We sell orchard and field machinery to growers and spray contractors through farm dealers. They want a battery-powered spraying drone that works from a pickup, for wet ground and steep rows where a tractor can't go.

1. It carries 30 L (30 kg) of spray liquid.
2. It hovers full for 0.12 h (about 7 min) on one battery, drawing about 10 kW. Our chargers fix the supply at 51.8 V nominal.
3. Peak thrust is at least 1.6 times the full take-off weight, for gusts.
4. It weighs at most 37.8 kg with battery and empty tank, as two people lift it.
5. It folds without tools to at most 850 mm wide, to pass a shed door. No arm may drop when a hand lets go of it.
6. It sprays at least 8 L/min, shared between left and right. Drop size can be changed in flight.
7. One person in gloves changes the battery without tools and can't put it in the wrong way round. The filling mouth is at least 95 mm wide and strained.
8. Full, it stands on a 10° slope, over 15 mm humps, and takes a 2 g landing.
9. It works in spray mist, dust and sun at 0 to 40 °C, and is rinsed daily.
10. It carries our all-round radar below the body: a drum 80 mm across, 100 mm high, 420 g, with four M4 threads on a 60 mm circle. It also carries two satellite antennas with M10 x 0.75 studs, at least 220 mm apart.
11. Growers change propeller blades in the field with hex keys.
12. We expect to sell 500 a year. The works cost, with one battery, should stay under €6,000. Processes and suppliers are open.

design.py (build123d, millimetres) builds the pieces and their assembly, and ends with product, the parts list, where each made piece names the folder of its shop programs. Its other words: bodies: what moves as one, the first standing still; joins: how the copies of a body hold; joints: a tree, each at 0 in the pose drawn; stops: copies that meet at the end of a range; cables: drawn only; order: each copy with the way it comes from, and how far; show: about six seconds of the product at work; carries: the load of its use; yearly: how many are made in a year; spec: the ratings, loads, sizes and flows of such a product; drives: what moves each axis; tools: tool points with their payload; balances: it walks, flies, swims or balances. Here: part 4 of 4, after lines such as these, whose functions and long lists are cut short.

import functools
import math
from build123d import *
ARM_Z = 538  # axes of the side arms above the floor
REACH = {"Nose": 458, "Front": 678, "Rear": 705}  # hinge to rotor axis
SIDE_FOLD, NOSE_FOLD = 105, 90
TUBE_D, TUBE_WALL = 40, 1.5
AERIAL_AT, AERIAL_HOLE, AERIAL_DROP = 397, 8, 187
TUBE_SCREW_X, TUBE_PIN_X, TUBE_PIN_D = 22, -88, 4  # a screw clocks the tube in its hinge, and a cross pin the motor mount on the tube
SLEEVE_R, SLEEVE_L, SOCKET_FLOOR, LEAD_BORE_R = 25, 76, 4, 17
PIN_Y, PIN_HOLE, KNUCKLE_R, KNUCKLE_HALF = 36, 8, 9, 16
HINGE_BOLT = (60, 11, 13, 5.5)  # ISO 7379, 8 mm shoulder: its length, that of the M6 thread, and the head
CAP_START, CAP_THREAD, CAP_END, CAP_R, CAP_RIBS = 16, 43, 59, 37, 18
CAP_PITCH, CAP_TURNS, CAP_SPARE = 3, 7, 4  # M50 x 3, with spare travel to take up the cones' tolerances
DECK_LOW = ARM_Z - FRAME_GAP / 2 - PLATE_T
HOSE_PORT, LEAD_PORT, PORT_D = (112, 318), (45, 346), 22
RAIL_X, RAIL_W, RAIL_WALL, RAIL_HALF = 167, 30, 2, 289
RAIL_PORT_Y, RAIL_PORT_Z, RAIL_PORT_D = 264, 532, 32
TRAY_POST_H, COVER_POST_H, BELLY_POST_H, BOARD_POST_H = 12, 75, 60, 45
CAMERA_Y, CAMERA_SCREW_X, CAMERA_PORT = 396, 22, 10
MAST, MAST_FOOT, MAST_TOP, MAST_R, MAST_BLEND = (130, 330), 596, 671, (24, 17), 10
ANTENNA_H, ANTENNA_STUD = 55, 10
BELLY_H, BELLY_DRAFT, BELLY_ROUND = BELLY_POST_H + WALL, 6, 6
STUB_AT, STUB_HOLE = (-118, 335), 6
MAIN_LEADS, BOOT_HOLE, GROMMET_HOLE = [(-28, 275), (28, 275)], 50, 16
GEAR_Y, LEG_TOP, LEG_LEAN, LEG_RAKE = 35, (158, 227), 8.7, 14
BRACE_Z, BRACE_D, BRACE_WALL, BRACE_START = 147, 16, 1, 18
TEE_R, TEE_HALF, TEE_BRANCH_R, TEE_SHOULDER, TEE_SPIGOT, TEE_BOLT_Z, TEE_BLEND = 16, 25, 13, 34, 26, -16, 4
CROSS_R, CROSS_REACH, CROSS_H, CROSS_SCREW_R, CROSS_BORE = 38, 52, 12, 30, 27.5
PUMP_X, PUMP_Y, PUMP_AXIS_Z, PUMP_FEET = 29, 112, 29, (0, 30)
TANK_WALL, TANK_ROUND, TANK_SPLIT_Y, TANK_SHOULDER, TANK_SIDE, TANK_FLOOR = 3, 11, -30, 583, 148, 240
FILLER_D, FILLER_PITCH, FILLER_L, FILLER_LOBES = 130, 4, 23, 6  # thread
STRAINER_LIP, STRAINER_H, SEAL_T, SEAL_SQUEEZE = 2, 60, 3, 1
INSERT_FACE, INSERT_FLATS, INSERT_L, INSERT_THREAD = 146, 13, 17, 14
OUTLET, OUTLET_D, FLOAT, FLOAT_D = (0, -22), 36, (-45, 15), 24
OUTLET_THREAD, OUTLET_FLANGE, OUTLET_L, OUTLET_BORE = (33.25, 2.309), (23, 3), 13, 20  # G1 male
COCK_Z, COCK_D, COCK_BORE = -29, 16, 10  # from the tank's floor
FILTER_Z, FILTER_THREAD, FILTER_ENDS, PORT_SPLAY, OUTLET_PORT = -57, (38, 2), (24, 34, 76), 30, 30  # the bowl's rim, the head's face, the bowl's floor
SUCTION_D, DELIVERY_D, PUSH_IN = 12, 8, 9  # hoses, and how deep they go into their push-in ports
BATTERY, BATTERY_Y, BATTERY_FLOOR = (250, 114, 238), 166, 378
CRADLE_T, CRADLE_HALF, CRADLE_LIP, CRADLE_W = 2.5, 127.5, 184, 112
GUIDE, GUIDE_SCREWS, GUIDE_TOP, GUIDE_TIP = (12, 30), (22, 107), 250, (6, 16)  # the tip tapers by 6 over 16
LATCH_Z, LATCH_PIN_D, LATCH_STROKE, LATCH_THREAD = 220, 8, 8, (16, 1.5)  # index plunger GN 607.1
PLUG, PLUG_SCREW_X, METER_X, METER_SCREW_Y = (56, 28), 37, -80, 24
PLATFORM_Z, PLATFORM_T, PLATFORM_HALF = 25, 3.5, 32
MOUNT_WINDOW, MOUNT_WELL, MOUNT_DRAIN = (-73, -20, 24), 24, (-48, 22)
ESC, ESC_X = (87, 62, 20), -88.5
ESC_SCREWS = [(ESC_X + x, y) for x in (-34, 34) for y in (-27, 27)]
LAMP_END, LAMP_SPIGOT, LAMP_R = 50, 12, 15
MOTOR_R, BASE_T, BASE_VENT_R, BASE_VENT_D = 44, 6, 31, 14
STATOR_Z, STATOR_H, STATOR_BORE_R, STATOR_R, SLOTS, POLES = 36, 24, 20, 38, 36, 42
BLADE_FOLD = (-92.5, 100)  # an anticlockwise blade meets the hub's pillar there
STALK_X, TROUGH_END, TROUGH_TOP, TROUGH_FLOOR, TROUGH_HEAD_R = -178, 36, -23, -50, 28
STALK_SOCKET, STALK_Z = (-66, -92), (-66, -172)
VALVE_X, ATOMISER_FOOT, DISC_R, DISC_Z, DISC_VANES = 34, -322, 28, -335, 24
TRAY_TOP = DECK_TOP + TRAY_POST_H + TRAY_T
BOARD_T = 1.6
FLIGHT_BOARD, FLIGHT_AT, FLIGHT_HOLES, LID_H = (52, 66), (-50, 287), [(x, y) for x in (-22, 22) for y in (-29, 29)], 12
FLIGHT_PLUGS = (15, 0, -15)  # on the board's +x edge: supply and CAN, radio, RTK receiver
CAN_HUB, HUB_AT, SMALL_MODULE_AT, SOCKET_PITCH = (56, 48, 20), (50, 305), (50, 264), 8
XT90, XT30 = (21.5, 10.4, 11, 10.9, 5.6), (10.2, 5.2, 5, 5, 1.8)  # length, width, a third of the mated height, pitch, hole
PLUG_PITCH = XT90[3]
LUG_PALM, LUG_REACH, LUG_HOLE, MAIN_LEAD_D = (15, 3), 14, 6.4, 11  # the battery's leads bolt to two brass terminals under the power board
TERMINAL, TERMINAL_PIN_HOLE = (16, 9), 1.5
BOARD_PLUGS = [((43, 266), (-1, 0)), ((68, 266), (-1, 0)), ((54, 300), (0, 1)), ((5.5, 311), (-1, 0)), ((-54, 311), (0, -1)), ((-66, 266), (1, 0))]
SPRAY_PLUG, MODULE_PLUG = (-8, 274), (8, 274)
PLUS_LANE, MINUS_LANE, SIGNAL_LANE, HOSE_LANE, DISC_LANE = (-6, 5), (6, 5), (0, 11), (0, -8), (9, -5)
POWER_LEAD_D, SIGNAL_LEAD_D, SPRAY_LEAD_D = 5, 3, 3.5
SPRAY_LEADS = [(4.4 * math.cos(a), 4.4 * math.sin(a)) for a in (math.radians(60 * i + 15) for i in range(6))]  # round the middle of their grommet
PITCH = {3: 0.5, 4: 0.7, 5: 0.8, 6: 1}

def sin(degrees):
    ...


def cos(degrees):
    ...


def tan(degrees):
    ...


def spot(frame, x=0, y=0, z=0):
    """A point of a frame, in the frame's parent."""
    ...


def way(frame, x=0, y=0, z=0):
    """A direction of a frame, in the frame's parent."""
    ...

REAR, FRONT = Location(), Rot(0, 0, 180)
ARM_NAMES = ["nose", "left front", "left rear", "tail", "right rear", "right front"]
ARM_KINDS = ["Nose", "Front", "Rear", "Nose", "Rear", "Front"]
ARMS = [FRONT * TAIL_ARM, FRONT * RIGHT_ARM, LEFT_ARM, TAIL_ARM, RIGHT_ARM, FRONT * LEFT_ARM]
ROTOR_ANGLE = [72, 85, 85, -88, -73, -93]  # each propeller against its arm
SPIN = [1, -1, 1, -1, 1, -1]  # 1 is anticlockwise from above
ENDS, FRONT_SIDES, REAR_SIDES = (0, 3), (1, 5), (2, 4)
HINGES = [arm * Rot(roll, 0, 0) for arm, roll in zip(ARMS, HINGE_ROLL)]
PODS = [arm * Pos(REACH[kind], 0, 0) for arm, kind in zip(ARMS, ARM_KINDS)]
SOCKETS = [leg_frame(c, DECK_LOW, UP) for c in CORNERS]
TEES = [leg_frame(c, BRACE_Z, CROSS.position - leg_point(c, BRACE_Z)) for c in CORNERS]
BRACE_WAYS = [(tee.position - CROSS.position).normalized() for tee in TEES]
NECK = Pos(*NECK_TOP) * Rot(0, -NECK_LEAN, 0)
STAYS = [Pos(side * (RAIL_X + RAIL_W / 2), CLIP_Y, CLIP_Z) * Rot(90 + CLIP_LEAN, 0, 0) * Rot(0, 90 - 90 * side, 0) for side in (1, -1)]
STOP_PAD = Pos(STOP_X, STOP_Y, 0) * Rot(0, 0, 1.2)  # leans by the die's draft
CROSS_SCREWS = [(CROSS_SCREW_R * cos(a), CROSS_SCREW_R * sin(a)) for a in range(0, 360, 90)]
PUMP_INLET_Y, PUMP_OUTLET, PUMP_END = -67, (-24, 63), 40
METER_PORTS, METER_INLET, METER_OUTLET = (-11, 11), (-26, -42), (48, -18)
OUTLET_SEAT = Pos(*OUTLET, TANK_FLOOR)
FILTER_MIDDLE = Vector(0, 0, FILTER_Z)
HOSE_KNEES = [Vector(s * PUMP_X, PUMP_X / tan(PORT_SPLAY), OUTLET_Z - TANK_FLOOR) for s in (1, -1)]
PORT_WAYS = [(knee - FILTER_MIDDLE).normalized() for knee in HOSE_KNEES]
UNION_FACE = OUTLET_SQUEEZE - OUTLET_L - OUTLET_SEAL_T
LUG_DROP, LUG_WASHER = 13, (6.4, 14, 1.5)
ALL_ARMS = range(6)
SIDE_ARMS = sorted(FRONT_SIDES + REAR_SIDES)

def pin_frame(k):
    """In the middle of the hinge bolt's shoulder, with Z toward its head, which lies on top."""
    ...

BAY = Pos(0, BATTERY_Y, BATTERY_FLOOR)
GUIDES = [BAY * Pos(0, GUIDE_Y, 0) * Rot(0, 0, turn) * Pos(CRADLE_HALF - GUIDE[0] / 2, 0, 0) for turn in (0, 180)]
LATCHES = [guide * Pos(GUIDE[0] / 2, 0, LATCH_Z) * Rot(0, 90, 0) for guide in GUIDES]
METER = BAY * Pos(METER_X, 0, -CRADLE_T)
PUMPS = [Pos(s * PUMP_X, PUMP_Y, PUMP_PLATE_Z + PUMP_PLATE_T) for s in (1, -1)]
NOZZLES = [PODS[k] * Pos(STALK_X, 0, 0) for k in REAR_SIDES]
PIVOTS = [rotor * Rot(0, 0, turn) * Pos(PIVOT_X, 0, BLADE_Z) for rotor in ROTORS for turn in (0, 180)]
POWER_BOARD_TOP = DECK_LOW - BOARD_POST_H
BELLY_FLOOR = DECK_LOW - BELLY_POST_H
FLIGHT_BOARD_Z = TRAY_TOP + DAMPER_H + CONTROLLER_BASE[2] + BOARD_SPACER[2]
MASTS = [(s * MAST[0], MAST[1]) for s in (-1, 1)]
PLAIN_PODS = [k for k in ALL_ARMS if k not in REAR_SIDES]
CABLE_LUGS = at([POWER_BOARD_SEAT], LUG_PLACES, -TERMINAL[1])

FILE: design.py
# ---------------------------------------------------------------- pieces

def made(name, material, finish, **more):
    return {name: {"folder": name.lower().replace(" ", "_"), "material": material, "finish": finish, **more}}


def bought(name, what, finish=None, **more):
    return {name: {"bought": what, **({"finish": finish} if finish else {}), **more}}


def thread(d, start, end, male=False, pitch=None):
    return {"male": male, "d": d, "pitch": pitch or PITCH[d], "from": list(start), "to": list(end)}


def standoff(name, height):
    return bought(name, f"hexagon standoff M3 x {height}, male and female", "aluminium", material="aluminium 6061-T6", grams=round(0.07 * height + 0.1, 1),
                  threads=[thread(3, (0, 0, 0), (0, 0, -5), True), thread(3, (0, 0, height), (0, 0, height - 9))])


BLACK, DARK, ORANGE, GREY = "#26272a plastic", "#3a3b3e plastic", "#ee7f38 plastic", "#b4b6b8 plastic"
ANODISED, PAINTED = "#2b2c2f anodised aluminium", "#26272a paint"
NYLON = "PA6-GF30"
# Screws in tapped metal get medium thread locker.
SCREWS = {"Collar bolt": "ISO4762 M5x75", "Collar nut": "ISO7040 M5", "Limit screw": "ISO4762 M4x10", "Rail bolt": "ISO4762 M5x75", "Rail nut": "ISO7040 M5",
          "Socket screw": "ISO4762 M5x75", "Stay bolt": "ISO7380 M5x45", "Stay nut": "ISO7040 M5", "Clip screw": "ISO7380 M5x16", "Clip nut": "ISO7040 M5",
          "Cover screw": "ISO7380 M3x8", "Belly screw": "ISO7380 M3x8", "Tray screw": "ISO7380 M3x8", "Tube screw": "ISO7380 M5x8",
          "Lid screw": "ISO7380 M3x20", "Camera screw": "ISO7380 M4x10", "Board screw": "ISO7380 M3x8", "Guide screw": "ISO7380 M4x12", "Cradle screw": "ISO7380 M4x10",
          "Gear bolt": "ISO7380 M4x40", "Gear nut": "ISO10511 M4", "Cross screw": "ISO7380 M4x35", "Pump screw": "ISO7380 M4x10",
          "Tank bolt": "ISO7380 M6x50", "Tank washer": "ISO7089 M6", "Hinge washer": "ISO7089 M6", "Hinge nut": "ISO7040 M6", "Stop screw": "ISO4762 M5x6",
          "Clamp screw": "ISO4762 M4x20", "Bracket screw": "ISO4762 M4x35", "Bracket washer": "ISO7089 M4", "Bracket nut": "ISO10511 M4",
          "Controller screw": "ISO4762 M3x10", "Motor screw": "ISO4762 M4x10", "Shaft screw": "ISO4762 M5x12", "Hub screw": "ISO7380 M5x40", "Blade bolt": "ISO7380 M6x30",
          "Stalk bolt": "ISO7380 M4x40", "Stalk nut": "ISO10511 M4", "Disc screw": "ISO7380 M3x8", "Cradle bolt": "ISO4762 M5x80", "Lug bolt": "ISO7380 M6x12",
          "Antenna nut": "ISO4035 M10x0.75"}
LATCH = "spring index plunger GN 607.1, pin 8, M16 x 1.5, with rest position"
FILTER = "suction filter 50 mesh with G1 union nut, shut-off valve, screw-off bowl, FKM seals and two 12 mm push-in ports"
MOTOR_STATOR = "frameless outer-rotor motor 7624, 100 rpm/V, 52 V 4 kW: wound stator"
PUMP = "brushless pump motor 48 V 60 W with impeller head, 5 L/min, IP67"
ATOMISER = "centrifugal atomiser motor 48 V 60 W with shut-off valve, IP67"
PIECES = {
    **made("Deck plate", "aluminium 6061-T6", ANODISED),
    **made("Left rail", "aluminium 6061-T6", ANODISED),
    **made("Right rail", "aluminium 6061-T6", ANODISED),
    **made("Arm collar", "aluminium 6061-T6", ANODISED),
    **made("Wedge collar", "aluminium 6061-T6", ANODISED),
    **made("Clip stay", "aluminium 5052-H32", ANODISED),
    **made("Shell", "ASA", DARK),
    **made("Cover gasket", "foam", "black rubber"),  # closed-cell EPDM, like the filler's seal
    **made("Front cover", "ASA", ORANGE),
    **made("Rear cover", "ASA", ORANGE),
    **made("Front belly pan", "ASA", DARK),
    **made("Rear belly pan", "ASA", DARK),
    **made("Belly gasket", "foam", "black rubber"),
    **made("Avionics tray", "aluminium 5052-H32", ANODISED),
    **made("Flight board", "FR4", "green plastic"),
    **made("Controller lid", "ABS", BLACK),
    **made("Controller base", "stainless steel 304", "stainless steel"),
    **made("Power board", "FR4", "green plastic"),
    **made("Battery cradle", "aluminium 5052-H32", ANODISED),
    **made("Battery guide", "acetal (POM)", BLACK),
    **made("Skid", "aluminium 6061-T6", ANODISED),
    **made("Leg socket", "aluminium 6061-T6", ANODISED),
    **made("Tee", NYLON, BLACK),
    **made("Brace", "aluminium 6061-T6", ANODISED),
    **made("Cross half", NYLON, BLACK),
    **made("Pump plate", "aluminium 5052-H32", ANODISED),
    **made("Tank", "HDPE", GREY),
    **made("Filler neck", "HDPE", GREY, threads=[thread(FILLER_D, (0, 0, STRAINER_LIP), (0, 0, -FILLER_L), True, FILLER_PITCH)]),
    **made("Tank pad", "rubber EPDM", "black rubber"),
    **made("Strainer", "PP", "white plastic"),
    **made("Filler seal", "foam", "black rubber"),
    **made("Filler cap", "PP", DARK, threads=[thread(FILLER_D, (0, 0, 3 - FILLER_L), (0, 0, 0), pitch=FILLER_PITCH)]),
    **made("Hinge root", "aluminium A380", PAINTED),
    **made("Hinge sleeve", "aluminium A380", PAINTED, threads=[thread(2 * SLEEVE_R, (SLEEVE_L, 0, 0), (CAP_THREAD - CAP_SPARE, 0, 0), True, CAP_PITCH)]),
    **made("Lock cap", NYLON, BLACK, threads=[thread(2 * SLEEVE_R, (CAP_THREAD, 0, 0), (CAP_END, 0, 0), pitch=CAP_PITCH)]),
    **made("Nose tube", "aluminium 7075-T6", ANODISED),
    **made("Front tube", "aluminium 7075-T6", ANODISED),
    **made("Rear tube", "aluminium 7075-T6", ANODISED),
    **made("Motor mount", "aluminium 6061-T6", ANODISED),
    **made("Motor base", "aluminium 6061-T6", ANODISED),
    **made("Motor bell", "aluminium 6061-T6", ANODISED),
    **made("Motor shaft", "stainless steel 420", "stainless steel"),
    **made("Propeller hub", "aluminium 6061-T6", ANODISED),
    **made("Hub strap", "aluminium 6061-T6", ANODISED),
    **made("Anticlockwise blade", NYLON, "#55585c plastic"),
    **made("Clockwise blade", NYLON, "#55585c plastic"),
    **made("Nozzle bracket", NYLON, BLACK),
    **made("Nozzle stalk", "rubber EPDM", "black rubber"),
    **made("Spray disc", "acetal (POM)", DARK),
    **{name: {"bought": size, "finish": "stainless steel"} for name, size in SCREWS.items()},
    **standoff("Cover post", COVER_POST_H), **standoff("Belly post", BELLY_POST_H), **standoff("Tray post", TRAY_POST_H), **standoff("Board post", BOARD_POST_H),
    **bought("Arm clip", "spring steel tube clip 40 mm, 35 x 1.2 strip", "blackened steel", material="stainless spring steel 301", grams=42, flexible=True),
    **bought("Hinge bolt", "shoulder screw to ISO 7379, 8 x 60, M6", "stainless steel", material="stainless steel 420", grams=31,
             threads=[thread(6, (0, 0, -HINGE_BOLT[0]), (0, 0, -HINGE_BOLT[0] - HINGE_BOLT[1]), True)]),
    **bought("Hinge bush", "ground bush 8 x 11 x 9.6", "stainless steel", material="stainless steel 420", grams=3.3),
    **bought("Hinge spring", "stack of 2 x 4 disc springs 18 x 8.2 x 1, nested in fours, free height 9", "stainless steel", material="stainless spring steel 301", grams=12.7),
    **bought("Friction washer", "friction washer 8.1 x 17 x 0.8", "#6b4a2f plastic", material="phenolic laminate", grams=0.2),
    **bought("Mount pin", "slotted spring pin to ISO 8752, 4 x 45", "stainless steel", material="stainless spring steel 301", grams=2.7),
    **bought("Blade strap", "hook-and-loop strap 20 x 450; it ties the parked blades to the arm", "black fabric", material="fabric", grams=5),
    **bought("Hinge grommet", "cable grommet 35 x 32", "black rubber", material="rubber EPDM", grams=2),
    **bought("Rail grommet", "cable grommet 32 x 29", "black rubber", material="rubber EPDM", grams=1.5),
    **bought("Hose grommet", "split sealing grommet 16 x 8", "black rubber", material="rubber EPDM", grams=1),
    **bought("Lead grommet", "split sealing grommet 16, six holes 3.5", "black rubber", material="rubber EPDM", grams=1),
    **bought("Terminal boot", "terminal boot for a 50 hole and an 11 lead", "black rubber", material="rubber EPDM", grams=9),
    **bought("Tube seal", "split cable plug 37, three holes", "black rubber", material="rubber EPDM", grams=6),
    **bought("Rear tube seal", "split cable plug 37, five holes", "black rubber", material="rubber EPDM", grams=6),
    **bought("Cover washer", "NYLON M3", BLACK),
    **bought("Grommet", "cable grommet 16 x 13", "black rubber", material="rubber EPDM", grams=1),
    **bought("Deck grommet", "cable grommet 22 x 19", "black rubber", material="rubber EPDM", grams=1.5),
    **bought("Motor grommet", "cable grommet 14 x 11", "black rubber", material="silicone", grams=1),
    **bought("Relief valve", "two-way breather and pressure relief valve, 20 mbar", "black rubber", material="silicone", grams=1),
    **bought("Stay sleeve", "spacer sleeve 5.3 x 8 x 28", "aluminium", material="aluminium 6061-T6", grams=2),
    **bought("Rail sleeve", "spacer sleeve 5.3 x 8 x 58", "aluminium", material="aluminium 6061-T6", grams=4.4),
    **bought("Bracket bush", "flanged compression limiter 4.3 x 7 x 2.6, flange 11", "stainless steel", material="stainless steel 304", grams=1.1),
    **bought("Tank sleeve", "spacer sleeve 6.4 x 9 x 36", "aluminium", material="aluminium 6061-T6", grams=3.1),
    **bought("Latch body", LATCH, "stainless steel", grams=35, threads=[thread(LATCH_THREAD[0], (0, 0, 0), (0, 0, -GUIDE[0]), True, LATCH_THREAD[1])]),
    **bought("Battery latch", LATCH, BLACK, grams=25),
    **bought("Board potting", "clear silicone potting compound, poured in a casting tray", "clear", material="silicone", grams=100),
    **bought("Power terminal", "press-fit power terminal M6, 36 pins, 350 A, 500 A peak", "tin", material="brass C360", grams=19, threads=[thread(6, (0, 0, -TERMINAL[1]), (0, 0, -1))]),
    **bought("Lug washer", "conical spring washer to DIN 6796, M6", "stainless steel", material="stainless spring steel 301", grams=1.4),  # drawn flat, as pressed
    **bought("Battery lug", "right-angled tube lug 35 mm2, M6, tinned and sleeved", "tin", material="copper", grams=14),
    **bought("Motor socket", "XT90 board socket, 40 A, 90 A peak", "yellow plastic", grams=7),
    **bought("Motor plug", "XT90 cable plug, 40 A, 90 A peak", "yellow plastic", grams=7),
    **bought("Motor fuse", "board fuse 100 A 75 V DC, 11 x 8 x 3.5", "white plastic", grams=1),
    **bought("Small socket", "XT30 board socket, 15 A", "yellow plastic", grams=1),
    **bought("Small plug", "XT30 cable plug, 15 A", "yellow plastic", grams=1),
    **bought("Board damper", "silicone damping ball 13 x 10 for 7 mm holes, 0.5 N/mm", "blue rubber", material="silicone", grams=0.8),
    **bought("Board spacer", "spacer sleeve 3.2 x 6 x 3", "aluminium", material="aluminium 6061-T6", grams=0.2),
    **bought("CAN hub", "CAN hub 12 V 2 W, ten ports with 2 A electronic fuses, sealed", BLACK, grams=60),
    **bought("RTK receiver", "two-antenna RTK receiver with compass inputs 12 V 2 W, sealed", BLACK, grams=40),
    **bought("Power module", "power module 60 V to 12 V 60 W, sealed", ANODISED, grams=60),
    **bought("Spray controller", "spray controller 52 V for two pumps and two atomisers, sealed", ANODISED, grams=140),
    **bought("Radio", "2.4 GHz data and video radio 12 V 6 W, sealed", ANODISED, grams=130),
    **bought("Stub aerial", "4G stub aerial on a rubber foot", "black rubber", material="rubber EPDM", grams=5),
    **bought("Aerial", "2.4 GHz whip aerial on a rubber foot", "black rubber", material="rubber EPDM", grams=20),
    **bought("RTK antenna", "helical RTK antenna with a three-axis compass in its foot", BLACK, grams=28, threads=[thread(ANTENNA_STUD, (0, 0, 0), (0, 0, -10), True, 0.75)]),
    **bought("Camera", "720p camera with two lamps 12 V 8 W, IP67", BLACK, grams=130, threads=[thread(4, (s * CAMERA_SCREW_X, 0, 0), (s * CAMERA_SCREW_X, 0, -10)) for s in (-1, 1)]),
    **bought("Radar", "24 GHz all-round radar 12 V 12 W, IP67", DARK, grams=420, threads=[thread(4, (x, y, 0), (x, y, -12)) for x, y in CROSS_SCREWS]),
    **bought("Battery", "lithium-polymer pack 14S 51.8 V 28 Ah with protection board, fuse and thermistor", DARK, grams=10000),
    **bought("Battery plug", "anti-spark blade connector 60 V 250 A, 500 A peak, with data pins", BLACK, grams=160, threads=[thread(4, (s * PLUG_SCREW_X, 0, -CRADLE_T), (s * PLUG_SCREW_X, 0, -CRADLE_T - 10)) for s in (-1, 1)]),
    **bought("Flow meter", "two-channel electromagnetic flow meter 12 V 1 W", BLACK, grams=120, threads=[thread(4, (0, s * METER_SCREW_Y, 0), (0, s * METER_SCREW_Y, -10)) for s in (-1, 1)]),
    **bought("Pump", PUMP, BLACK, grams=318, threads=[thread(4, (0, y, 0), (0, y, 9)) for y in PUMP_FEET]),
    **bought("Pump rotor", PUMP, "stainless steel", grams=70),
    **bought("Atomiser", ATOMISER, BLACK, grams=230),
    **bought("Atomiser rotor", ATOMISER, "stainless steel", grams=50, threads=[thread(3, (0, 0, DISC_Z + 2), (0, 0, DISC_Z + 11))]),
    **bought("Tank insert", "blind hexagon mould-in insert M6 x 17", "brass", material="brass C360", grams=15, threads=[thread(6, (0, 0, 0), (0, 0, -INSERT_THREAD))]),
    **bought("Outlet boss", "spin-weld tank fitting G1", GREY, material="HDPE", grams=12, threads=[thread(OUTLET_THREAD[0], (0, 0, -OUTLET_FLANGE[1]), (0, 0, -OUTLET_L), True, OUTLET_THREAD[1])]),
    **bought("Outlet seal", "flat seal 21 x 30 x 2 for a G1 union", "black rubber", material="rubber FKM", grams=1.3),
    **bought("Outlet filter", FILTER, BLACK, material="PP", grams=65,  # its union nut is drawn in one with it
             threads=[thread(OUTLET_THREAD[0], (0, 0, -OUTLET_FLANGE[1] - 1.5), (0, 0, UNION_FACE), pitch=OUTLET_THREAD[1]),
                      thread(FILTER_THREAD[0], (FILTER_ENDS[0], 0, FILTER_Z), (FILTER_ENDS[1], 0, FILTER_Z), True, FILTER_THREAD[1])]),
    **bought("Filter cock", FILTER, BLACK, material="PP", grams=6),
    **bought("Filter bowl", FILTER, BLACK, material="PP", grams=24, threads=[thread(FILTER_THREAD[0], (FILTER_ENDS[0], 0, 0), (FILTER_ENDS[1], 0, 0), pitch=FILTER_THREAD[1])]),
    **bought("Float seal", "tank bush 24 x 21", "black rubber", material="rubber FKM", grams=2),
    **bought("Level float", "float switch with barbed stem", BLACK, material="PP", grams=25),
    **bought("Position lamp", "LED position lamp 12 V 1 W with a 39 mm spigot", "#a9acae plastic", grams=20),
    **bought("Speed controller", "potted field-oriented speed controller 14S 80 A, 120 A peak, CAN", ANODISED, grams=190, threads=[thread(3, (x - ESC_X, y, 0), (x - ESC_X, y, 9)) for x, y in ESC_SCREWS]),
    **bought("Stator", MOTOR_STATOR, "steel", grams=375),
    **bought("Winding", MOTOR_STATOR, "copper", grams=160),
    **bought("Magnet ring", "frameless outer-rotor motor 7624: magnet ring, 42 poles", "steel", grams=165),
    **bought("Bearing outer ring", "BEARING 6902"),  # sealed; cage and seals are left out
    **bought("Bearing inner ring", "BEARING 6902"),
    **bought("Shaft spacer", "spacer ring 15 x 19 x 2", "stainless steel", material="stainless steel 304", grams=1.7),
    **bought("Wave spring", "wave washer 15.3 x 19 x 0.3, free height 1.5", "stainless steel", material="stainless spring steel 301", grams=0.2, flexible=True),
    **bought("Shaft washer", "shaft end washer 5.3 x 18 x 2", "stainless steel", material="stainless steel 304", grams=3.6),
    **bought("Blade washer", "PTFE thrust washer 12.2 x 25 x 1.6", "white plastic", material="PTFE", grams=1.3),
    **bought("Blade spring", "disc spring DIN 2093 C25, 25 x 12.2 x 0.7", "stainless steel", material="stainless spring steel 301", grams=2.1, flexible=True),
    **bought("Blade sleeve", "spacer sleeve 6.1 x 12 x 18", "stainless steel", material="stainless steel 304", grams=12),
}


# ---------------------------------------------------------------- bodies and joints

def names(piece, k, count=1):
    """The copies of a piece that belong to the k-th of several like units."""
    return [f"{piece}-{k * count + i + 1}" for i in range(count)]


def one(piece, k):
    return names(piece, k)[0]


def tube(k):
    return one(f"{ARM_KINDS[k]} tube", ARM_KINDS[:k].count(ARM_KINDS[k]))


def blades(k):
    return names("Anticlockwise blade" if SPIN[k] > 0 else "Clockwise blade", k // 2, 2)


def clamp_screws(k):
    return names("Bracket screw", REAR_SIDES.index(k), 3) if k in REAR_SIDES else names("Clamp screw", PLAIN_PODS.index(k), 3)


def tube_seal(k):
    return one("Rear tube seal", REAR_SIDES.index(k)) if k in REAR_SIDES else one("Tube seal", PLAIN_PODS.index(k))


def collar(k):
    return one("Wedge collar", ENDS.index(k)) if k in ENDS else one("Arm collar", SIDE_ARMS.index(k))


def arm_copies(k):
    out = [tube(k), tube_seal(k), *clamp_screws(k), *names("Controller screw", k, 4), *names("Motor screw", k, 4), *names("Bearing outer ring", k, 2),
           *(one(piece, k) for piece in ("Hinge sleeve", "Hinge grommet", "Tube screw", "Blade strap", "Motor mount", "Mount pin", "Position lamp", "Speed controller",
                                         "Motor base", "Motor grommet", "Stator", "Winding"))]
    if k in FRONT_SIDES:
        out.append(one("Aerial", FRONT_SIDES.index(k)))
    if k in REAR_SIDES:
        n = REAR_SIDES.index(k)
        out += [one("Nozzle bracket", n), one("Nozzle stalk", n), one("Atomiser", n), *names("Stalk bolt", n, 2), *names("Stalk nut", n, 2),
                *(copy for piece in ("Bracket bush", "Bracket washer", "Bracket nut") for copy in names(piece, n, 3))]
    return out


def rotor_copies(k):
    return [*(one(piece, k) for piece in ("Motor bell", "Magnet ring", "Motor shaft", "Shaft spacer", "Wave spring", "Shaft washer", "Shaft screw", "Propeller hub", "Hub strap")),
            *(copy for piece in ("Bearing inner ring", "Hub screw", "Blade bolt", "Blade sleeve", "Blade washer", "Blade spring") for copy in names(piece, k, 2))]


def joint(name, kind, on, moves, frame, axis=(0, 0, 1), **more):
    return {"name": name, "type": kind, "on": on, "moves": moves, "at": list(frame.position), "axis": list(way(frame, *axis)), **more}


def parked(k):
    """A propeller turned across its arm, with both blades laid back along it."""
    arm, side = ARM_NAMES[k], math.copysign(1, ROTOR_ANGLE[k])
    return {f"{arm} rotor": SPIN[k] * ((100 if k in FRONT_SIDES else 90) * side - ROTOR_ANGLE[k]), f"{arm} blade 1": 88 * side, f"{arm} blade 2": -88 * side}


SIDES = ("left", "right")
UNLOCKED = 360 * CAP_TURNS
BODIES, JOINTS, STOPS, DRIVES, JOINS = {"frame": []}, [], [], [], []
for k, arm in enumerate(ARM_NAMES):
    fold = NOSE_FOLD if k in ENDS else SIDE_FOLD
    lock, swing = [one("Lock cap", k), one("Hinge root", k)], sorted(SPIN[k] * angle for angle in BLADE_FOLD)
    BODIES |= {f"{arm} arm": arm_copies(k), f"{arm} cap": lock[:1], f"{arm} rotor": rotor_copies(k), **{f"{arm} blade {i + 1}": [blades(k)[i]] for i in range(2)}}
    # The cap holds an arm open. Unlocked, an arm is braked by its friction washers; folded, a side arm lies in its clip. Unscrewed, the cap stays on the tube
    JOINTS += [joint(f"{arm} fold", "hinge", "frame", f"{arm} arm", HINGES[k] * Pos(0, PIN_Y, 0), range=[0, fold], holds_by=lock, after={f"{arm} lock": UNLOCKED, **parked(k)}),
               joint(f"{arm} lock", "screw", f"{arm} arm", f"{arm} cap", HINGES[k], (1, 0, 0), pitch=CAP_PITCH, range=[0, 2 * UNLOCKED], comes_out=True, holds_by=lock),
               joint(f"{arm} rotor", "hinge", f"{arm} arm", f"{arm} rotor", PODS[k] * Pos(0, 0, STATOR_Z), (0, 0, SPIN[k])),
               *(joint(f"{arm} blade {i + 1}", "hinge", f"{arm} rotor", f"{arm} blade {i + 1}", PIVOTS[2 * k + i], range=swing,
                       holds_by=[one("Blade spring", 2 * k + i), blades(k)[i]]) for i in range(2))]
    STOPS += [{"joint": f"{arm} fold", "at": 0, "between": [one("Hinge sleeve", k), one("Hinge root", k)]},
              *({"joint": f"{arm} blade {i + 1}", "at": end, "between": [blades(k)[i], one("Propeller hub", k)]} for i in range(2) for end in swing),
              {"joint": f"{arm} fold", "at": fold, "between": [one("Hinge sleeve", k), one("Stop screw", 2 * ENDS.index(k))] if k in ENDS else [tube(k), one("Arm clip", SIDE_ARMS.index(k))]}]
    DRIVES.append({"joint": f"{arm} rotor", "by": [one("Stator", k), one("Magnet ring", k)], "rated": 6, "peak": 10.5, "speed": 3200 * 6, "brake": False})
    JOINS += [[one("Hinge root", k), collar(k), "clamp"], [tube(k), one("Hinge sleeve", k), "glue"], [tube(k), one("Motor mount", k), "clamp"],
              [one("Mount pin", k), one("Motor mount", k), "press"], [tube_seal(k), tube(k), "press"], [one("Blade strap", k), tube(k), "tie"], [one("Hinge grommet", k), one("Hinge sleeve", k), "press"],
              [one("Position lamp", k), one("Motor mount", k), "clamp"], [one("Stator", k), one("Motor base", k), "glue"], [one("Magnet ring", k), one("Motor bell", k), "glue"],
              [one("Motor socket", k), "Power board-1", "solder"], [one("Motor fuse", k), "Power board-1", "solder"], [one("Motor plug", k), one("Motor socket", k), "press"], [one("Motor grommet", k), one("Motor base", k), "press"],
              [one("Motor shaft", k), one("Motor bell", k), "press"], *([ring, one("Motor base", k), "press"] for ring in names("Bearing outer ring", k, 2))]
for n, side in enumerate(SIDES):
    latch = [one("Battery latch", n), one("Latch body", n)]
    BODIES |= {f"{side} disc": [one("Atomiser rotor", n), one("Spray disc", n), one("Disc screw", n)], f"{side} impeller": [one("Pump rotor", n)], f"{side} latch": [one("Battery latch", n)]}
    JOINTS += [joint(f"{side} disc", "hinge", f"{side} rear arm", f"{side} disc", NOZZLES[n] * Pos(0, 0, ATOMISER_FOOT)),
               joint(f"{side} pump", "hinge", "frame", f"{side} impeller", PUMPS[n] * Pos(0, 0, PUMP_AXIS_Z), (0, 1, 0)),
               joint(f"{side} latch", "slide", "frame", f"{side} latch", LATCHES[n], range=[0, LATCH_STROKE], holds_by=latch)]
    STOPS += [{"joint": f"{side} latch", "at": end, "between": latch} for end in (0, LATCH_STROKE)]
    DRIVES += [{"joint": f"{side} disc", "by": [one("Atomiser", n), one("Atomiser rotor", n)], "rated": 0.035, "peak": 0.08, "speed": 15000 * 6, "brake": False},
               {"joint": f"{side} pump", "by": [one("Pump", n), one("Pump rotor", n)], "rated": 0.08, "peak": 0.16, "speed": 6000 * 6, "brake": False}]
    JOINS += [[one("Aerial", n), one("Front tube", n), "press"], [one("CAN hub", n), one("Avionics tray", n), "glue"],
              [one("Small socket", n), "Power board-1", "solder"], [one("Small plug", n), one("Small socket", n), "press"], [one("Power terminal", n), "Power board-1", "press"],
              *([grommet, f"{side.capitalize()} rail-1", "press"] for grommet in names("Rail grommet", n, 2)),
              *([pad, f"{side.capitalize()} rail-1", "glue"] for pad in names("Tank pad", n, 2))]
BODIES |= {"battery": ["Battery-1"], "filler cap": ["Filler cap-1", "Filler seal-1", "Relief valve-1"], "cock": ["Filter cock-1"], "filter bowl": ["Filter bowl-1"]}
# A hand lifts the battery; at home it stands on the cradle, and the pins of the two latches lock it down.
JOINTS += [joint("battery", "slide", "frame", "battery", BAY, range=[0, GUIDE_TOP + 10], comes_out=True, holds_by="hand", after={f"{side} latch": LATCH_STROKE for side in SIDES}),
           joint("cock", "hinge", "frame", "cock", OUTLET_SEAT * Pos(0, 0, COCK_Z), (0, 1, 0), holds_by=["Filter cock-1", "Outlet filter-1"]),
           joint("filter", "screw", "frame", "filter bowl", OUTLET_SEAT * Pos(FILTER_MIDDLE), (1, 0, 0), pitch=FILTER_THREAD[1], range=[0, 6 * 360], comes_out=True,
                 holds_by=["Filter bowl-1", "Outlet filter-1"]),
           joint("filler", "screw", "frame", "filler cap", NECK, pitch=FILLER_PITCH, range=[0, 6 * 360], comes_out=True, holds_by=["Filler seal-1", "Filler neck-1"])]
STOPS.append({"joint": "battery", "at": 0, "between": ["Battery-1", "Battery cradle-1"]})
BELLY_SEALS = [*names("Terminal boot", 0, 2), *names("Hose grommet", 0, 2), "Lead grommet-1"]
JOINS += [["RTK receiver-1", "Avionics tray-1", "glue"], ["Power module-1", "Avionics tray-2", "glue"], ["Spray controller-1", "Avionics tray-2", "glue"], ["Radio-1", "Front belly pan-1", "glue"],
          ["Stub aerial-1", "Front belly pan-1", "press"], ["Relief valve-1", "Filler cap-1", "press"], ["Filler seal-1", "Filler cap-1", "press"],
          *([grommet, "Rear belly pan-1", "press"] for grommet in BELLY_SEALS), ["Grommet-1", "Pump plate-1", "press"], ["Belly gasket-1", "Deck plate-2", "glue"],
          *([damper, plate, "press"] for damper in names("Board damper", 0, 4) for plate in ("Avionics tray-1", "Controller base-1")), ["Board potting-1", "Power board-1", "glue"],
          *([one("Deck grommet", i), one("Deck plate", plate), "press"] for i, plate in enumerate((0, 0, 1, 1, 1, 3))),
          ["Filler neck-1", "Tank-1", "weld"], ["Outlet boss-1", "Tank-1", "weld"], *(["Tank-1", insert, "overmould"] for insert in names("Tank insert", 0, 4)),
          ["Float seal-1", "Tank-1", "press"], ["Level float-1", "Float seal-1", "press"], ["Strainer-1", "Filler neck-1", "rests"],
          *([one("Brace", i), one("Tee", i), "glue"] for i in range(4))]


# ---------------------------------------------------------------- cables and hoses

def run(body, frame, *points):
    return [(body, spot(frame, *p)) for p in points]


def cable(d, finish, *runs):
    """A lead along the corners of some runs, bent to three diameters."""
    corners = [corner for some_corners in runs for corner in some_corners]
    through = [(*corners[0], (corners[1][1] - corners[0][1]).normalized())]
    for (_, a, *_), (body, b, *along), (_, c, *_) in zip(corners, corners[1:], corners[2:]):
        u, v = (b - a).normalized(), (c - b).normalized()
        turn = u.get_angle(v)
        if along or turn < 2:
            through.append((body, b, *(along or [u])))
            continue
        tangent, sag = 3 * d * tan(turn / 2), 3 * d * (1 / cos(turn / 2) - 1)
        through += [(body, b - u * tangent, u), *[(body, b + (v - u).normalized() * sag, (u + v).normalized())] * (turn > 45), (body, b + v * tangent, v)]
    through.append((*corners[-1], (corners[-1][1] - corners[-2][1]).normalized()))
    kept = [p for p, before in zip(through, [None, *through]) if not before or (p[1] - before[1]).length > 0.6]
    return {"d": d, "finish": finish, "through": [[body, [round(v, 1) for v in p], [round(v, 3) for v in along]] for body, p, along in kept]}


COIL_START, COIL_LEAD_IN, COIL_PITCH, COIL_TURNS, COIL_R = 65, 25, 85, 3, 13.5
RED, BLACK_LEAD, SIGNAL, HOSE = "red rubber", "black rubber", "#303236 rubber", "#e8e8e0 plastic"
PLUG_TOP, SMALL_PLUG_TOP = (POWER_BOARD_TOP + 3 * size[2] for size in (XT90, XT30))
RAIL_LANE_X, RAIL_TURN_Y = RAIL_X - 6, RAIL_PORT_Y + 1
RAIL_LANES = [523.5, 529, 534.5, 540]
PORT_Z, HUB_FACE, SPRAY_FACE = TRAY_TOP + 8, HUB_AT[0] - CAN_HUB[0] / 2, FLIGHT_AT[0] + 28
ABOVE_LANES = ARM_Z + 19
ESC_INLET_X = -68


def into_arm(k, lane, start=-98):
    """Through the hinge, then round a loose coil in the tube that pays out the 66 mm which a fold takes."""
    body, arm, phase = f"{ARM_NAMES[k]} arm", ARMS[k], math.degrees(math.atan2(lane[1], lane[0]))
    lead = COIL_PITCH / (2 * math.pi)
    coil = [(body, spot(arm, COIL_START + turned / 360 * COIL_PITCH, COIL_R * cos(phase + turned), COIL_R * sin(phase + turned)),
             way(arm, lead, -COIL_R * sin(phase + turned), COIL_R * cos(phase + turned)).normalized()) for turned in range(90, 360 * COIL_TURNS, 90)]
    ends = [(body, spot(arm, x, *lane), way(arm, 1)) for x in (COIL_START - COIL_LEAD_IN, COIL_START + COIL_TURNS * COIL_PITCH + COIL_LEAD_IN)]
    return run("frame", arm, (start, *lane), (-14, *lane)) + run(body, arm, (14, *lane)) + [ends[0], *coil, ends[1]]


def on_pod(k, *points):
    return run(f"{ARM_NAMES[k]} arm", PODS[k], *points)


def fixed(*points, frame=REAR):
    return run("frame", frame, *points)


def along_rail(side, z):
    """From the rear deck through a rail into the front deck."""
    return fixed(*[(side * x, y, z) for x, y in ((120, RAIL_TURN_Y), (RAIL_LANE_X, RAIL_TURN_Y), (RAIL_LANE_X, -RAIL_TURN_Y))])


def power_lead(k, pole):
    (x, y), (dx, dy) = BOARD_PLUGS[k]
    x, y, lane = x + dx * PLUG_PITCH * pole, y + dy * PLUG_PITCH * pole, (PLUS_LANE, MINUS_LANE)[pole]
    if k in (2, 3, 4):
        start = fixed((x, y, PLUG_TOP), (x, y, spot(ARMS[k], -98, *lane).Z))
    else:
        side, z = math.copysign(1, x), RAIL_LANES[pole + 2 * (k == 0)]
        turn = spot(ARMS[k], -135 - 8 * pole, *lane)
        start = fixed((x, y, PLUG_TOP), (x, y, z)) + along_rail(side, z) + fixed((turn.X, -RAIL_TURN_Y, z), *[tuple(turn)] * (k != 0))
    return cable(POWER_LEAD_D, (RED, BLACK_LEAD)[pole], start, into_arm(k, lane), on_pod(k, (ESC_INLET_X, *lane), (ESC_INLET_X, lane[0], PLATFORM_Z)))


def from_hub(column, row, down_to=None):
    """From one of a CAN hub's sockets to the tray's slot, and down through it."""
    x, y, z = (10, 2)[row], HUB_AT[1] + SOCKET_PITCH * (column - 2), TRAY_TOP + CAN_HUB[2] / 2 + SOCKET_PITCH * (row - 0.5)
    return [(HUB_FACE + 1, y, z), (x, y, z), *[(x, y, down_to)] * bool(down_to)]


def signal_lead(k):
    deck, column = (REAR if k in (2, 3, 4) else FRONT), (3, 2, 1, 3, 2, 1)[k]
    return cable(SIGNAL_LEAD_D, SIGNAL, fixed(*from_hub(column, 0, ARM_Z + 13), frame=deck), into_arm(k, SIGNAL_LANE), on_pod(k, (ESC_INLET_X, *SIGNAL_LANE), (ESC_INLET_X, 0, PLATFORM_Z)))


def pod_leads(k):
    """The three 6 mm2 phases, which fan out from the motor's grommet, and the lamp's lead."""
    phases = [(2.9 * cos(a) - BASE_VENT_R, 2.9 * sin(a)) for a in (0, 120, 240)]
    return [*(cable(POWER_LEAD_D, BLACK_LEAD, on_pod(k, (x - 30, 2.2 * y, PLATFORM_Z), (x - 30, 2.2 * y, 8), (x, y, 8), (x, y, STATOR_Z - 2.5))) for x, y in phases),
            cable(2.5, SIGNAL, on_pod(k, (-49, -9, PLATFORM_Z), (-49, -9, 2), (LAMP_SPIGOT, -9, 2)))]


def in_port(n, depth):
    """A point inside one of the filter's ports."""
    return spot(OUTLET_SEAT, *(FILTER_MIDDLE + PORT_WAYS[n] * (OUTLET_PORT - depth)))


def spray_lines(n):
    """One side's hoses from tank to disc, and the leads of its atomiser."""
    k, s = REAR_SIDES[n], 1 - 2 * n
    inlet, outlet = spot(METER * Pos(0, 0, PUSH_IN), METER_PORTS[1 - n], *METER_INLET), spot(METER * Pos(0, -PUSH_IN, 0), METER_PORTS[1 - n], *METER_OUTLET)
    pump_out, port, valve = spot(PUMPS[n] * Pos(0, -PUSH_IN, 0), 0, *PUMP_OUTLET), (s * HOSE_PORT[0], HOSE_PORT[1]), STALK_X + VALVE_X
    drop, y = MOUNT_DRAIN[0], FLIGHT_AT[1] + 14 + 8 * n
    return [cable(SUCTION_D, BLACK_LEAD, fixed(tuple(in_port(n, PUSH_IN)), tuple(spot(OUTLET_SEAT, *HOSE_KNEES[n])), tuple(spot(PUMPS[n], 0, PUMP_INLET_Y + PUSH_IN, PUMP_AXIS_Z)))),
            cable(DELIVERY_D, HOSE, fixed(tuple(pump_out), (pump_out.X, inlet.Y, pump_out.Z), (inlet.X, inlet.Y, inlet.Z - 46), tuple(inlet))),
            cable(DELIVERY_D, HOSE, fixed(tuple(outlet), (outlet.X, 300 - 40 * n, outlet.Z), (*port, 405), (*port, ARM_Z + HOSE_LANE[1])), into_arm(k, HOSE_LANE, -60),
                  on_pod(k, (drop, *HOSE_LANE), (drop, 0, -56), (valve, 0, -56), (valve, 0, STALK_Z[1] + 3))),
            cable(SPRAY_LEAD_D, SIGNAL, fixed((SPRAY_FACE, y, PORT_Z), (-9, y, PORT_Z), (-9, y, ARM_Z + DISC_LANE[1])), into_arm(k, DISC_LANE, -86),
                  on_pod(k, (TUBE_PIN_X, *DISC_LANE), (drop - 1, 6.2, DISC_LANE[1]), (drop - 1, 6.2, -41), (STALK_X + 4.5, 2.5, -41), (STALK_X + 4.5, 2.5, STALK_Z[1])))]


def to_spray_controller(i, *start):
    """Up behind the tank and through the rear deck."""
    x, y = SPRAY_LEADS[i][0] - LEAD_PORT[0], SPRAY_LEADS[i][1] + LEAD_PORT[1]
    z = TRAY_TOP + 11 + 1.6 * (y - LEAD_PORT[1])
    return cable(SPRAY_LEAD_D, SIGNAL, fixed(*start, (x, y, 400), (x, y, z), (x, FLIGHT_AT[1] + 33, z)))

def cables():
    pump_end = [spot(pump, 0, PUMP_END, PUMP_AXIS_Z + 12) for pump in PUMPS]
    radio_top, rtk_top = BELLY_FLOOR + 22, TRAY_TOP + 14
    bus, link, fix = [(FLIGHT_AT[0] + FLIGHT_BOARD[0] / 2 - 1, FLIGHT_AT[1] + y, FLIGHT_BOARD_Z + BOARD_T + 2.2) for y in FLIGHT_PLUGS]
    return [
        *(cable(MAIN_LEAD_D, finish, fixed((x, BATTERY_Y + 18, BATTERY_FLOOR - 15), (x, y, BATTERY_FLOOR - 15), (x, y, lug.position.Z - LUG_DROP)))
          for (x, y), lug, finish in zip(MAIN_LEADS, CABLE_LUGS, (RED, BLACK_LEAD))),
        *(power_lead(k, pole) for k in ALL_ARMS for pole in (0, 1)),
        *(signal_lead(k) for k in ALL_ARMS),
        *(lead for k in ALL_ARMS for lead in pod_leads(k)),
        *(line for n in range(2) for line in spray_lines(n)),
        *(cable(4, RED, fixed((x, y, SMALL_PLUG_TOP), (x, y, PORT_Z), (face, y, PORT_Z))) for (x, y), face in ((SPRAY_PLUG, SPRAY_FACE), (MODULE_PLUG, HUB_FACE + 1))),
        # 12 V to the front hub, and from there to the rear hub and the spray controller
        cable(4, RED, fixed(*((x, SMALL_MODULE_AT[1], z) for x, z in ((HUB_FACE + 1, PORT_Z), (9, PORT_Z), (9, RAIL_LANES[2] + 12), (-70, RAIL_LANES[2])))), along_rail(-1, RAIL_LANES[2]),
              fixed((70, RAIL_TURN_Y, RAIL_LANES[2]), *from_hub(0, 0, RAIL_LANES[2] + 14)[::-1], frame=FRONT)),
        cable(4, SIGNAL, fixed(*from_hub(1, 1, ABOVE_LANES), (-90, RAIL_TURN_Y, RAIL_LANES[3])), along_rail(-1, RAIL_LANES[3]),
              fixed((90, RAIL_TURN_Y, RAIL_LANES[3]), *from_hub(1, 1, ABOVE_LANES)[::-1], frame=FRONT)),
        cable(3, SIGNAL, fixed(*from_hub(0, 1), (SPRAY_FACE, FLIGHT_AT[1], PORT_Z + 5))),
        # A fused port of the front hub each for the flight board, the RTK receiver, the radio and the camera
        cable(3, SIGNAL, fixed(*from_hub(4, 1), (-12, *bus[1:]), bus, frame=FRONT)),
        cable(2.5, RED, fixed(*from_hub(0, 1), (2, SMALL_MODULE_AT[1] + SOCKET_PITCH, PORT_Z), (HUB_FACE + 1, SMALL_MODULE_AT[1] + SOCKET_PITCH, PORT_Z), frame=FRONT)),
        cable(3, RED, fixed(*from_hub(2, 1, radio_top), frame=FRONT)),
        cable(3, RED, fixed(*from_hub(3, 1, 518), (2, CAMERA_Y, 518), (2, CAMERA_Y, DECK_LOW), frame=FRONT)),
        # Signals only: RTK receiver and radio to the flight board, camera to the radio
        cable(3, SIGNAL, fixed((HUB_FACE + 1, SMALL_MODULE_AT[1] - SOCKET_PITCH, PORT_Z), (4, SMALL_MODULE_AT[1] - SOCKET_PITCH, PORT_Z), (-12, *fix[1:]), fix, frame=FRONT)),
        cable(3, SIGNAL, fixed((-9, link[1], radio_top), (-9, *link[1:]), link, frame=FRONT)),
        cable(3, SIGNAL, fixed((-2, CAMERA_Y, DECK_LOW), (-2, CAMERA_Y, 518), (-20, 310, 518), (-20, 310, radio_top), frame=FRONT)),
        cable(2.5, BLACK_LEAD, fixed((*STUB_AT, DECK_LOW - BELLY_H + 6), (*STUB_AT, 480), (-38, 316, 480), (-38, 316, radio_top), frame=FRONT)),
        *(cable(3, BLACK_LEAD, fixed((s * 38, 300, radio_top), (s * 38, 300, 488), (s * HOSE_PORT[0], HOSE_PORT[1], 488), (s * HOSE_PORT[0], HOSE_PORT[1], ARM_Z + HOSE_LANE[1]), frame=FRONT),
                into_arm(k, HOSE_LANE, -60), run(f"{ARM_NAMES[k]} arm", ARMS[k], (AERIAL_AT, *HOSE_LANE), (AERIAL_AT, 0, 5 - TUBE_D / 2))) for k, s in zip(FRONT_SIDES, (-1, 1))),
        *(cable(3, BLACK_LEAD, fixed((x, y, MAST_TOP - 10), (x, y, 626), (SMALL_MODULE_AT[0] + x / 10, SMALL_MODULE_AT[1], 626), (SMALL_MODULE_AT[0] + x / 10, SMALL_MODULE_AT[1], rtk_top), frame=FRONT)) for x, y in MASTS),
        *(to_spray_controller(n, tuple(end), (end.X, end.Y + 14, end.Z), (-41 - 4 * n, end.Y + 14, 315)) for n, end in enumerate(pump_end)),
        to_spray_controller(2, (0, GEAR_Y, BRACE_Z - CROSS_H), (0, GEAR_Y, 232), (0, 112, 232), (-49, 160, 315)),
        to_spray_controller(3, (*FLOAT, TANK_FLOOR - 8), (*FLOAT, 218), (-56, 60, 226), (-56, 116, 232), (-53, 170, 315)),
        to_spray_controller(4, tuple(spot(METER, 0, 20, -30)), tuple(spot(METER, 0, 20, -48)), (-48, 230, 335)),
        to_spray_controller(5, *(tuple(spot(BAY, -36, y, -CRADLE_T - 18)) for y in (18, 60))),
    ]


# ---------------------------------------------------------------- order of assembly

def put(pieces, along, travel, frame=Location()):
    return {"put": [pieces] if isinstance(pieces, str) else list(pieces), "from": [round(v, 5) for v in way(frame, *along)], "travel": travel}


def group(name, first, *steps):
    return {"group": name, "steps": [{"put": [first] if isinstance(first, str) else first}, *steps]}


def every(piece, count):
    return names(piece, 0, count)


ABOVE, BELOW, OUTWARD, INWARD, NEAR, FAR = (0, 0, 1), (0, 0, -1), (1, 0, 0), (-1, 0, 0), (0, -1, 0), (0, 1, 0)


def bolted(bolt, nut, frame):
    return [put(bolt, NEAR, 45, frame), put(nut, FAR, 12, frame)]


def build_arm(k):
    arm, pod, rings = ARM_NAMES[k], PODS[k], list(zip(names("Bearing outer ring", k, 2), names("Bearing inner ring", k, 2)))
    steps = [group(f"{arm} bell", one("Motor bell", k), put(one("Magnet ring", k), BELOW, 35, pod), put(one("Motor shaft", k), ABOVE, 60, pod),
                   put(one("Shaft spacer", k), BELOW, 40, pod), put(one("Wave spring", k), BELOW, 40, pod)),
             group(f"{arm} motor", one("Motor base", k), put(one("Motor grommet", k), BELOW, 12, pod), put(rings[0], BELOW, 12, pod),
                   put(rings[1], ABOVE, 12, pod), put([one("Stator", k), one("Winding", k)], ABOVE, 32, pod),
                   put(f"@{arm} bell", ABOVE, 45, pod), put(one("Shaft washer", k), BELOW, 8, pod), put(one("Shaft screw", k), BELOW, 16, pod)),
             group(f"{arm} pod", one("Motor mount", k), put(f"@{arm} motor", ABOVE, 15, pod), put(names("Motor screw", k, 4), BELOW, 14, pod),
                   put(one("Speed controller", k), ABOVE, 10, pod), put(names("Controller screw", k, 4), BELOW, 14, pod), put(one("Position lamp", k), OUTWARD, 35, pod))]
    fittings = [put(one("Mount pin", k), NEAR, 50, pod), put(clamp_screws(k), NEAR, 40, pod), {"put": [one("Blade strap", k)], "in_place": "wound"}]
    if k in FRONT_SIDES:
        fittings.append(put(one("Aerial", FRONT_SIDES.index(k)), BELOW, 10, pod))
    if k in REAR_SIDES:
        n = REAR_SIDES.index(k)
        steps.append(group(f"{arm} nozzle", one("Nozzle bracket", n), put(one("Nozzle stalk", n), BELOW, 30, pod), put([one("Atomiser", n), one("Atomiser rotor", n)], BELOW, 30, pod),
                           *bolted(names("Stalk bolt", n, 2), names("Stalk nut", n, 2), pod), put(one("Spray disc", n), BELOW, 14, pod), put(one("Disc screw", n), BELOW, 12, pod)))
        fittings[1:1] = put(f"@{arm} nozzle", BELOW, 20, pod), put(names("Bracket bush", n, 3), NEAR, 8, pod)
        fittings += put(names("Bracket washer", n, 3), FAR, 12, pod), put(names("Bracket nut", n, 3), FAR, 12, pod)
    return [*steps, group(f"{arm} arm", tube(k), put(one("Hinge sleeve", k), INWARD, 80, pod), put(one("Tube screw", k), FAR, 12, HINGES[k]), put(one("Hinge grommet", k), INWARD, 10, pod),
                          put(one("Lock cap", k), OUTWARD, REACH[ARM_KINDS[k]], pod), put(tube_seal(k), OUTWARD, 35, pod), put(f"@{arm} pod", OUTWARD, 70, pod), *fittings),
            put(f"@{arm} arm", OUTWARD, 45, pod), put(names("Friction washer", k, 2), FAR, 25, HINGES[k]), put(one("Hinge bush", k), ABOVE, 14, HINGES[k]),
            put(one("Hinge spring", k), ABOVE, 8, HINGES[k]), put(one("Hinge bolt", k), ABOVE, 75, pin_frame(k)), *(put(one(piece, k), BELOW, 14, pin_frame(k)) for piece in ("Hinge washer", "Hinge nut"))]


def fit_propeller(k):
    pod = PODS[k]
    return [put(one("Propeller hub", k), ABOVE, 14, pod), put(names("Blade sleeve", k, 2), ABOVE, 20, pod), put(names("Blade washer", k, 2), ABOVE, 20, pod),
            put(blades(k), ABOVE, 30, pod), put(names("Blade spring", k, 2), ABOVE, 8, pod),
            put(one("Hub strap", k), ABOVE, 8, pod), put(names("Hub screw", k, 2), ABOVE, 40, pod), put(names("Blade bolt", k, 2), ABOVE, 30, pod)]


def fit_clips(n):
    def steps(*moves):
        return [put(names(piece, n, 2), along, travel, STAYS[n]) for piece, along, travel in moves]
    return [group(f"{SIDES[n]} stay", one("Clip stay", n), *steps(("Arm clip", OUTWARD, 10), ("Clip screw", OUTWARD, 55), ("Clip nut", INWARD, 45))),
            put(f"@{SIDES[n]} stay", OUTWARD, 15, STAYS[n]), *steps(("Stay sleeve", INWARD, 32), ("Stay bolt", INWARD, 50), ("Stay nut", OUTWARD, 12))]


def build_skid(n):
    steps = []
    for i in (2 * n, 2 * n + 1):
        steps += [put(one("Tee", i), ABOVE, 420, TEES[i]), *bolted(one("Gear bolt", 4 + i), one("Gear nut", 4 + i), TEES[i]), put(one("Brace", i), tuple(-BRACE_WAYS[i]), TEE_SPIGOT + 5),
                  put(one("Leg socket", i), ABOVE, 50, SOCKETS[i]), *bolted(one("Gear bolt", i), one("Gear nut", i), SOCKETS[i])]
    return group(f"{SIDES[n]} skid", one("Skid", n), *steps)


def build_root(k):
    """On the bench, where its limit hole can be seen, a root goes into its collar as far as the shoulder, and is pinned."""
    stops = [put(names("Stop screw", ENDS.index(k), 2), FAR, 12, HINGES[k] * STOP_PAD)] if k in ENDS else []
    return group(f"{ARM_NAMES[k]} root", collar(k), put(one("Hinge root", k), OUTWARD, 55, ARMS[k]), put(one("Limit screw", (k + 1) % 6), ABOVE, 15), *stops)


def order():
    return [
        # The frame is built upside down: the limit screws' heads and the collar bolts, which stand in the upper plates, locate the collars and the lower plates
        {"put": names("Deck plate", 1, 2)}, put("Deck grommet-6", ABOVE, 8), put(every("Collar bolt", 24), ABOVE, 85),
        *(step for k in ALL_ARMS for step in (build_root(k), put(f"@{ARM_NAMES[k]} root", BELOW, 85))),
        put([*every("Rail bolt", 4), *every("Cradle bolt", 4)], ABOVE, 85), put(["Left rail-1", "Right rail-1"], BELOW, 85), put(every("Rail sleeve", 16), BELOW, 85),
        *(put(names("Rail grommet", n, 2), (2 * n - 1, 0, 0), 8) for n in range(2)),
        group("front plate", "Deck plate-1", put(names("Deck grommet", 0, 2), ABOVE, 8), put("Camera-1", BELOW, 15), put(every("Camera screw", 2), ABOVE, 15)),
        group("rear plate", "Deck plate-2", put(every("Deck grommet", 5)[2:], ABOVE, 8)),
        put("@front plate", BELOW, 25), put("@rear plate", BELOW, 25), put(every("Collar nut", 24), BELOW, 18),
        group("cradle", "Battery cradle-1", put(every("Battery guide", 2), ABOVE, 130),
              *(put(names("Guide screw", n, 2), OUTWARD, 16, GUIDES[n]) for n in range(2)), put(["Battery plug-1", "Flow meter-1"], BELOW, 30), put(every("Cradle screw", 4), ABOVE, 14)),
        put("@cradle", BELOW, 130), put(every("Rail nut", 8), BELOW, 18),
        *(step for n in range(2) for step in fit_clips(n)),
        build_skid(0), build_skid(1),
        group("gear", "Radar-1", put("Cross half-1", ABOVE, 15), put("@left skid", ABOVE, 20), put("@right skid", ABOVE, 20), put("Cross half-2", ABOVE, 20), put("Pump plate-1", ABOVE, 15),
              put(every("Cross screw", 4), ABOVE, 40), put("Grommet-1", ABOVE, 8)),
        put("@gear", BELOW, 90), put(every("Socket screw", 8), ABOVE, 85),
        *(step for k in ALL_ARMS for step in build_arm(k)),
        group("power board", "Power board-1", put(every("Power terminal", 2), BELOW, 8), put([*every("Motor socket", 6), *every("Small socket", 2), *every("Motor fuse", 6)], ABOVE, 14),
              {"put": ["Board potting-1"], "in_place": "poured"}, put([*every("Motor plug", 6), *every("Small plug", 2)], ABOVE, 25)),
        put([*every("Board post", 4), *every("Belly post", 8)], BELOW, 10), put("@power board", BELOW, 40), put(every("Board screw", 4), BELOW, 12),
        group("front belly", "Front belly pan-1", put("Radio-1", ABOVE, 65), put("Stub aerial-1", BELOW, 10)),
        put("@front belly", BELOW, 65), put("Belly gasket-1", BELOW, 65), put("Rear belly pan-1", BELOW, 65), put(every("Belly screw", 8), BELOW, 12),
        *(put(every(piece, 2), BELOW, 20) for piece in ("Battery lug", "Lug washer", "Lug bolt")), put(BELLY_SEALS, BELOW, 25),
        put(every("Shell", 2), ABOVE, 100), put([*every("Tray post", 8), *every("Cover post", 8)], ABOVE, 12),
        group("controller", "Controller base-1", put(every("Board damper", 4), BELOW, 8), put(every("Board spacer", 4), ABOVE, 8), put("Flight board-1", ABOVE, 25),
              put("Controller lid-1", ABOVE, 25), put(every("Lid screw", 4), ABOVE, 25)),
        group("front tray", "Avionics tray-1", put(["CAN hub-1", "RTK receiver-1"], ABOVE, 20), put("@controller", ABOVE, 25)),
        group("rear tray", "Avionics tray-2", put(["CAN hub-2", "Power module-1", "Spray controller-1"], ABOVE, 20)),
        put("@front tray", ABOVE, 80), put("@rear tray", ABOVE, 80), put(every("Tray screw", 8), ABOVE, 12), put(every("Cover gasket", 2), ABOVE, 75),
        group("front cover", "Front cover-1", put(every("RTK antenna", 2), ABOVE, 14), put(every("Antenna nut", 2), BELOW, 95)),
        put("@front cover", ABOVE, 75), put("Rear cover-1", ABOVE, 75), put(every("Cover washer", 8), ABOVE, 6), put(every("Cover screw", 8), ABOVE, 12),
        put(every("Tank pad", 4), ABOVE, 20),
        group("tank", ["Tank-1", *every("Tank insert", 4)], put("Filler neck-1", ABOVE, 10, NECK), put(["Outlet boss-1", "Float seal-1"], BELOW, 8),
              put("Level float-1", BELOW, 80), put("Outlet seal-1", BELOW, 8), put(["Outlet filter-1", "Filter cock-1", "Filter bowl-1"], BELOW, 20)),
        put("@tank", ABOVE, 500), *(put(names(piece, n, 2), (1 - 2 * n, 0, 0), 55) for piece in ("Tank sleeve", "Tank washer", "Tank bolt") for n in range(2)),
        # The pumps slide forward onto their suction hoses, and come off the same way
        *(put([one("Pump", n), one("Pump rotor", n)], FAR, 120) for n in range(2)), put(every("Pump screw", 4), BELOW, 14),
        group("filler cap", "Filler cap-1", put("Filler seal-1", BELOW, 30, NECK), put("Relief valve-1", ABOVE, 12, NECK)),
        put("Strainer-1", ABOVE, 65, NECK), put("@filler cap", ABOVE, 28, NECK),
        *(step for k in ALL_ARMS for step in fit_propeller(k)),
        put("Battery-1", ABOVE, 280), *(put([one("Latch body", n), one("Battery latch", n)], ABOVE, 25, LATCHES[n]) for n in range(2)),
    ]


def show():
    spraying = {**{f"{arm} rotor": 1800 for arm in ARM_NAMES}, **{f"{side} {unit}": 3600 for side in SIDES for unit in ("disc", "pump")}}
    stowing = {name: angle + 1800 * name.endswith("rotor") for k in ALL_ARMS for name, angle in parked(k).items()}
    return [{"move": spraying, "seconds": 3.5, "steady": True},
            {"move": {**stowing, **{f"{arm} lock": UNLOCKED for arm in ARM_NAMES}}, "seconds": 1},
            {"move": {f"{ARM_NAMES[k]} fold": NOSE_FOLD if k in ENDS else SIDE_FOLD for k in ENDS + REAR_SIDES}, "seconds": 1.2},
            {"move": {f"{ARM_NAMES[k]} fold": SIDE_FOLD for k in FRONT_SIDES}, "seconds": 1.2}]


LIQUID_KG, PEAK_THRUST = 30, 210  # newtons a rotor: together 1.8 times the take-off weight of 72 kg
TANK_BAR = 0.07  # the head of a full tank and the relief valve's setting; the pumps only draw from it
product = {
    "name": "Six-rotor crop sprayer, 30 L",
    "yearly": 500,
    "pieces": PIECES,
    "bodies": BODIES,
    "joins": JOINS,
    "joints": JOINTS,
    "stops": STOPS,
    "drives": DRIVES,
    "tools": [{"on": "Tank-1", "at": [0, TANK_SPLIT_Y, 500], "payload_kg": LIQUID_KG}],
    "balances": True,
    # Supply rails
    #   51.8 V, 200 A in hover, 500 A peak: battery with its own fuse, anti-spark plug, two 35 mm2 leads bolted to the potted power board. Pulling the battery is the hard stop; the radio stops the motors.
    #     Six speed controllers on XT90 plugs, 32 A each, 83 A peak, each behind a 100 A fuse: a red and a black 6 mm2 lead through rail, hinge and tube; a lead to each lamp.
    #       Three phase leads to each winding, 60 A in hover, 110 A for seconds: 6 mm2 in 200 C silicone, 60 mm long.
    #     Spray controller, 5 A behind a 10 A fuse: leads to two pumps and two atomisers with their valves; it reads the flow meter, the float and the battery's data pins, and passes 12 V and CAN to the radar.
    #     Power module, 1.2 A behind a 3 A fuse.
    #   12 V, 5 A: power module, lead through the right rail, front CAN hub. Each of its ports has a 2 A fuse: rear hub 1.3 A, camera 0.7 A, radio 0.5 A, RTK receiver 0.2 A, flight board 0.1 A.
    #     Flight board, 5 V and 3.3 V from its own regulators; it feeds nothing else. CAN to hubs and speed controllers, serial ports to the RTK receiver (two antennas, two compasses) and the radio (camera, three aerials).
    # Liquid: strainer, tank, cock, filter, two soft suction hoses, two pumps, flow meter, a hose in each rear side arm, valve, disc.
    # Each motor's supply pair is twisted, and the leads wear a braided sleeve through their hinge; they are drawn bare, side by side
    "cables": cables(),  # the small leads have two to four cores, and their plugs are left out
    "order": order(),  # leads and hoses are drawn through as the arms go on, and their plugs and lugs are fitted with them
    "show": show(),
    "carries": [{"on": ["Tank-1"], "newtons": 300}],
    "spec": {"grams": 37800,
             "volts": 51.8, "watts": 10000, "run_hours": 0.12,
             "loads": [{"on": one("Motor bell", k), "newtons": PEAK_THRUST, "way": [0, 0, 1]} for k in (0, 2)] + [{"in": "Tank-1", "bar": TANK_BAR}],
             "flows": [{"of": "water", "bar": TANK_BAR, "in": list(spot(NECK, 30, 0, -10)), "out": list(in_port(n, 2)), "open": {"cock": 0}, "shut": {"cock": 90}} for n in range(2)]},
}
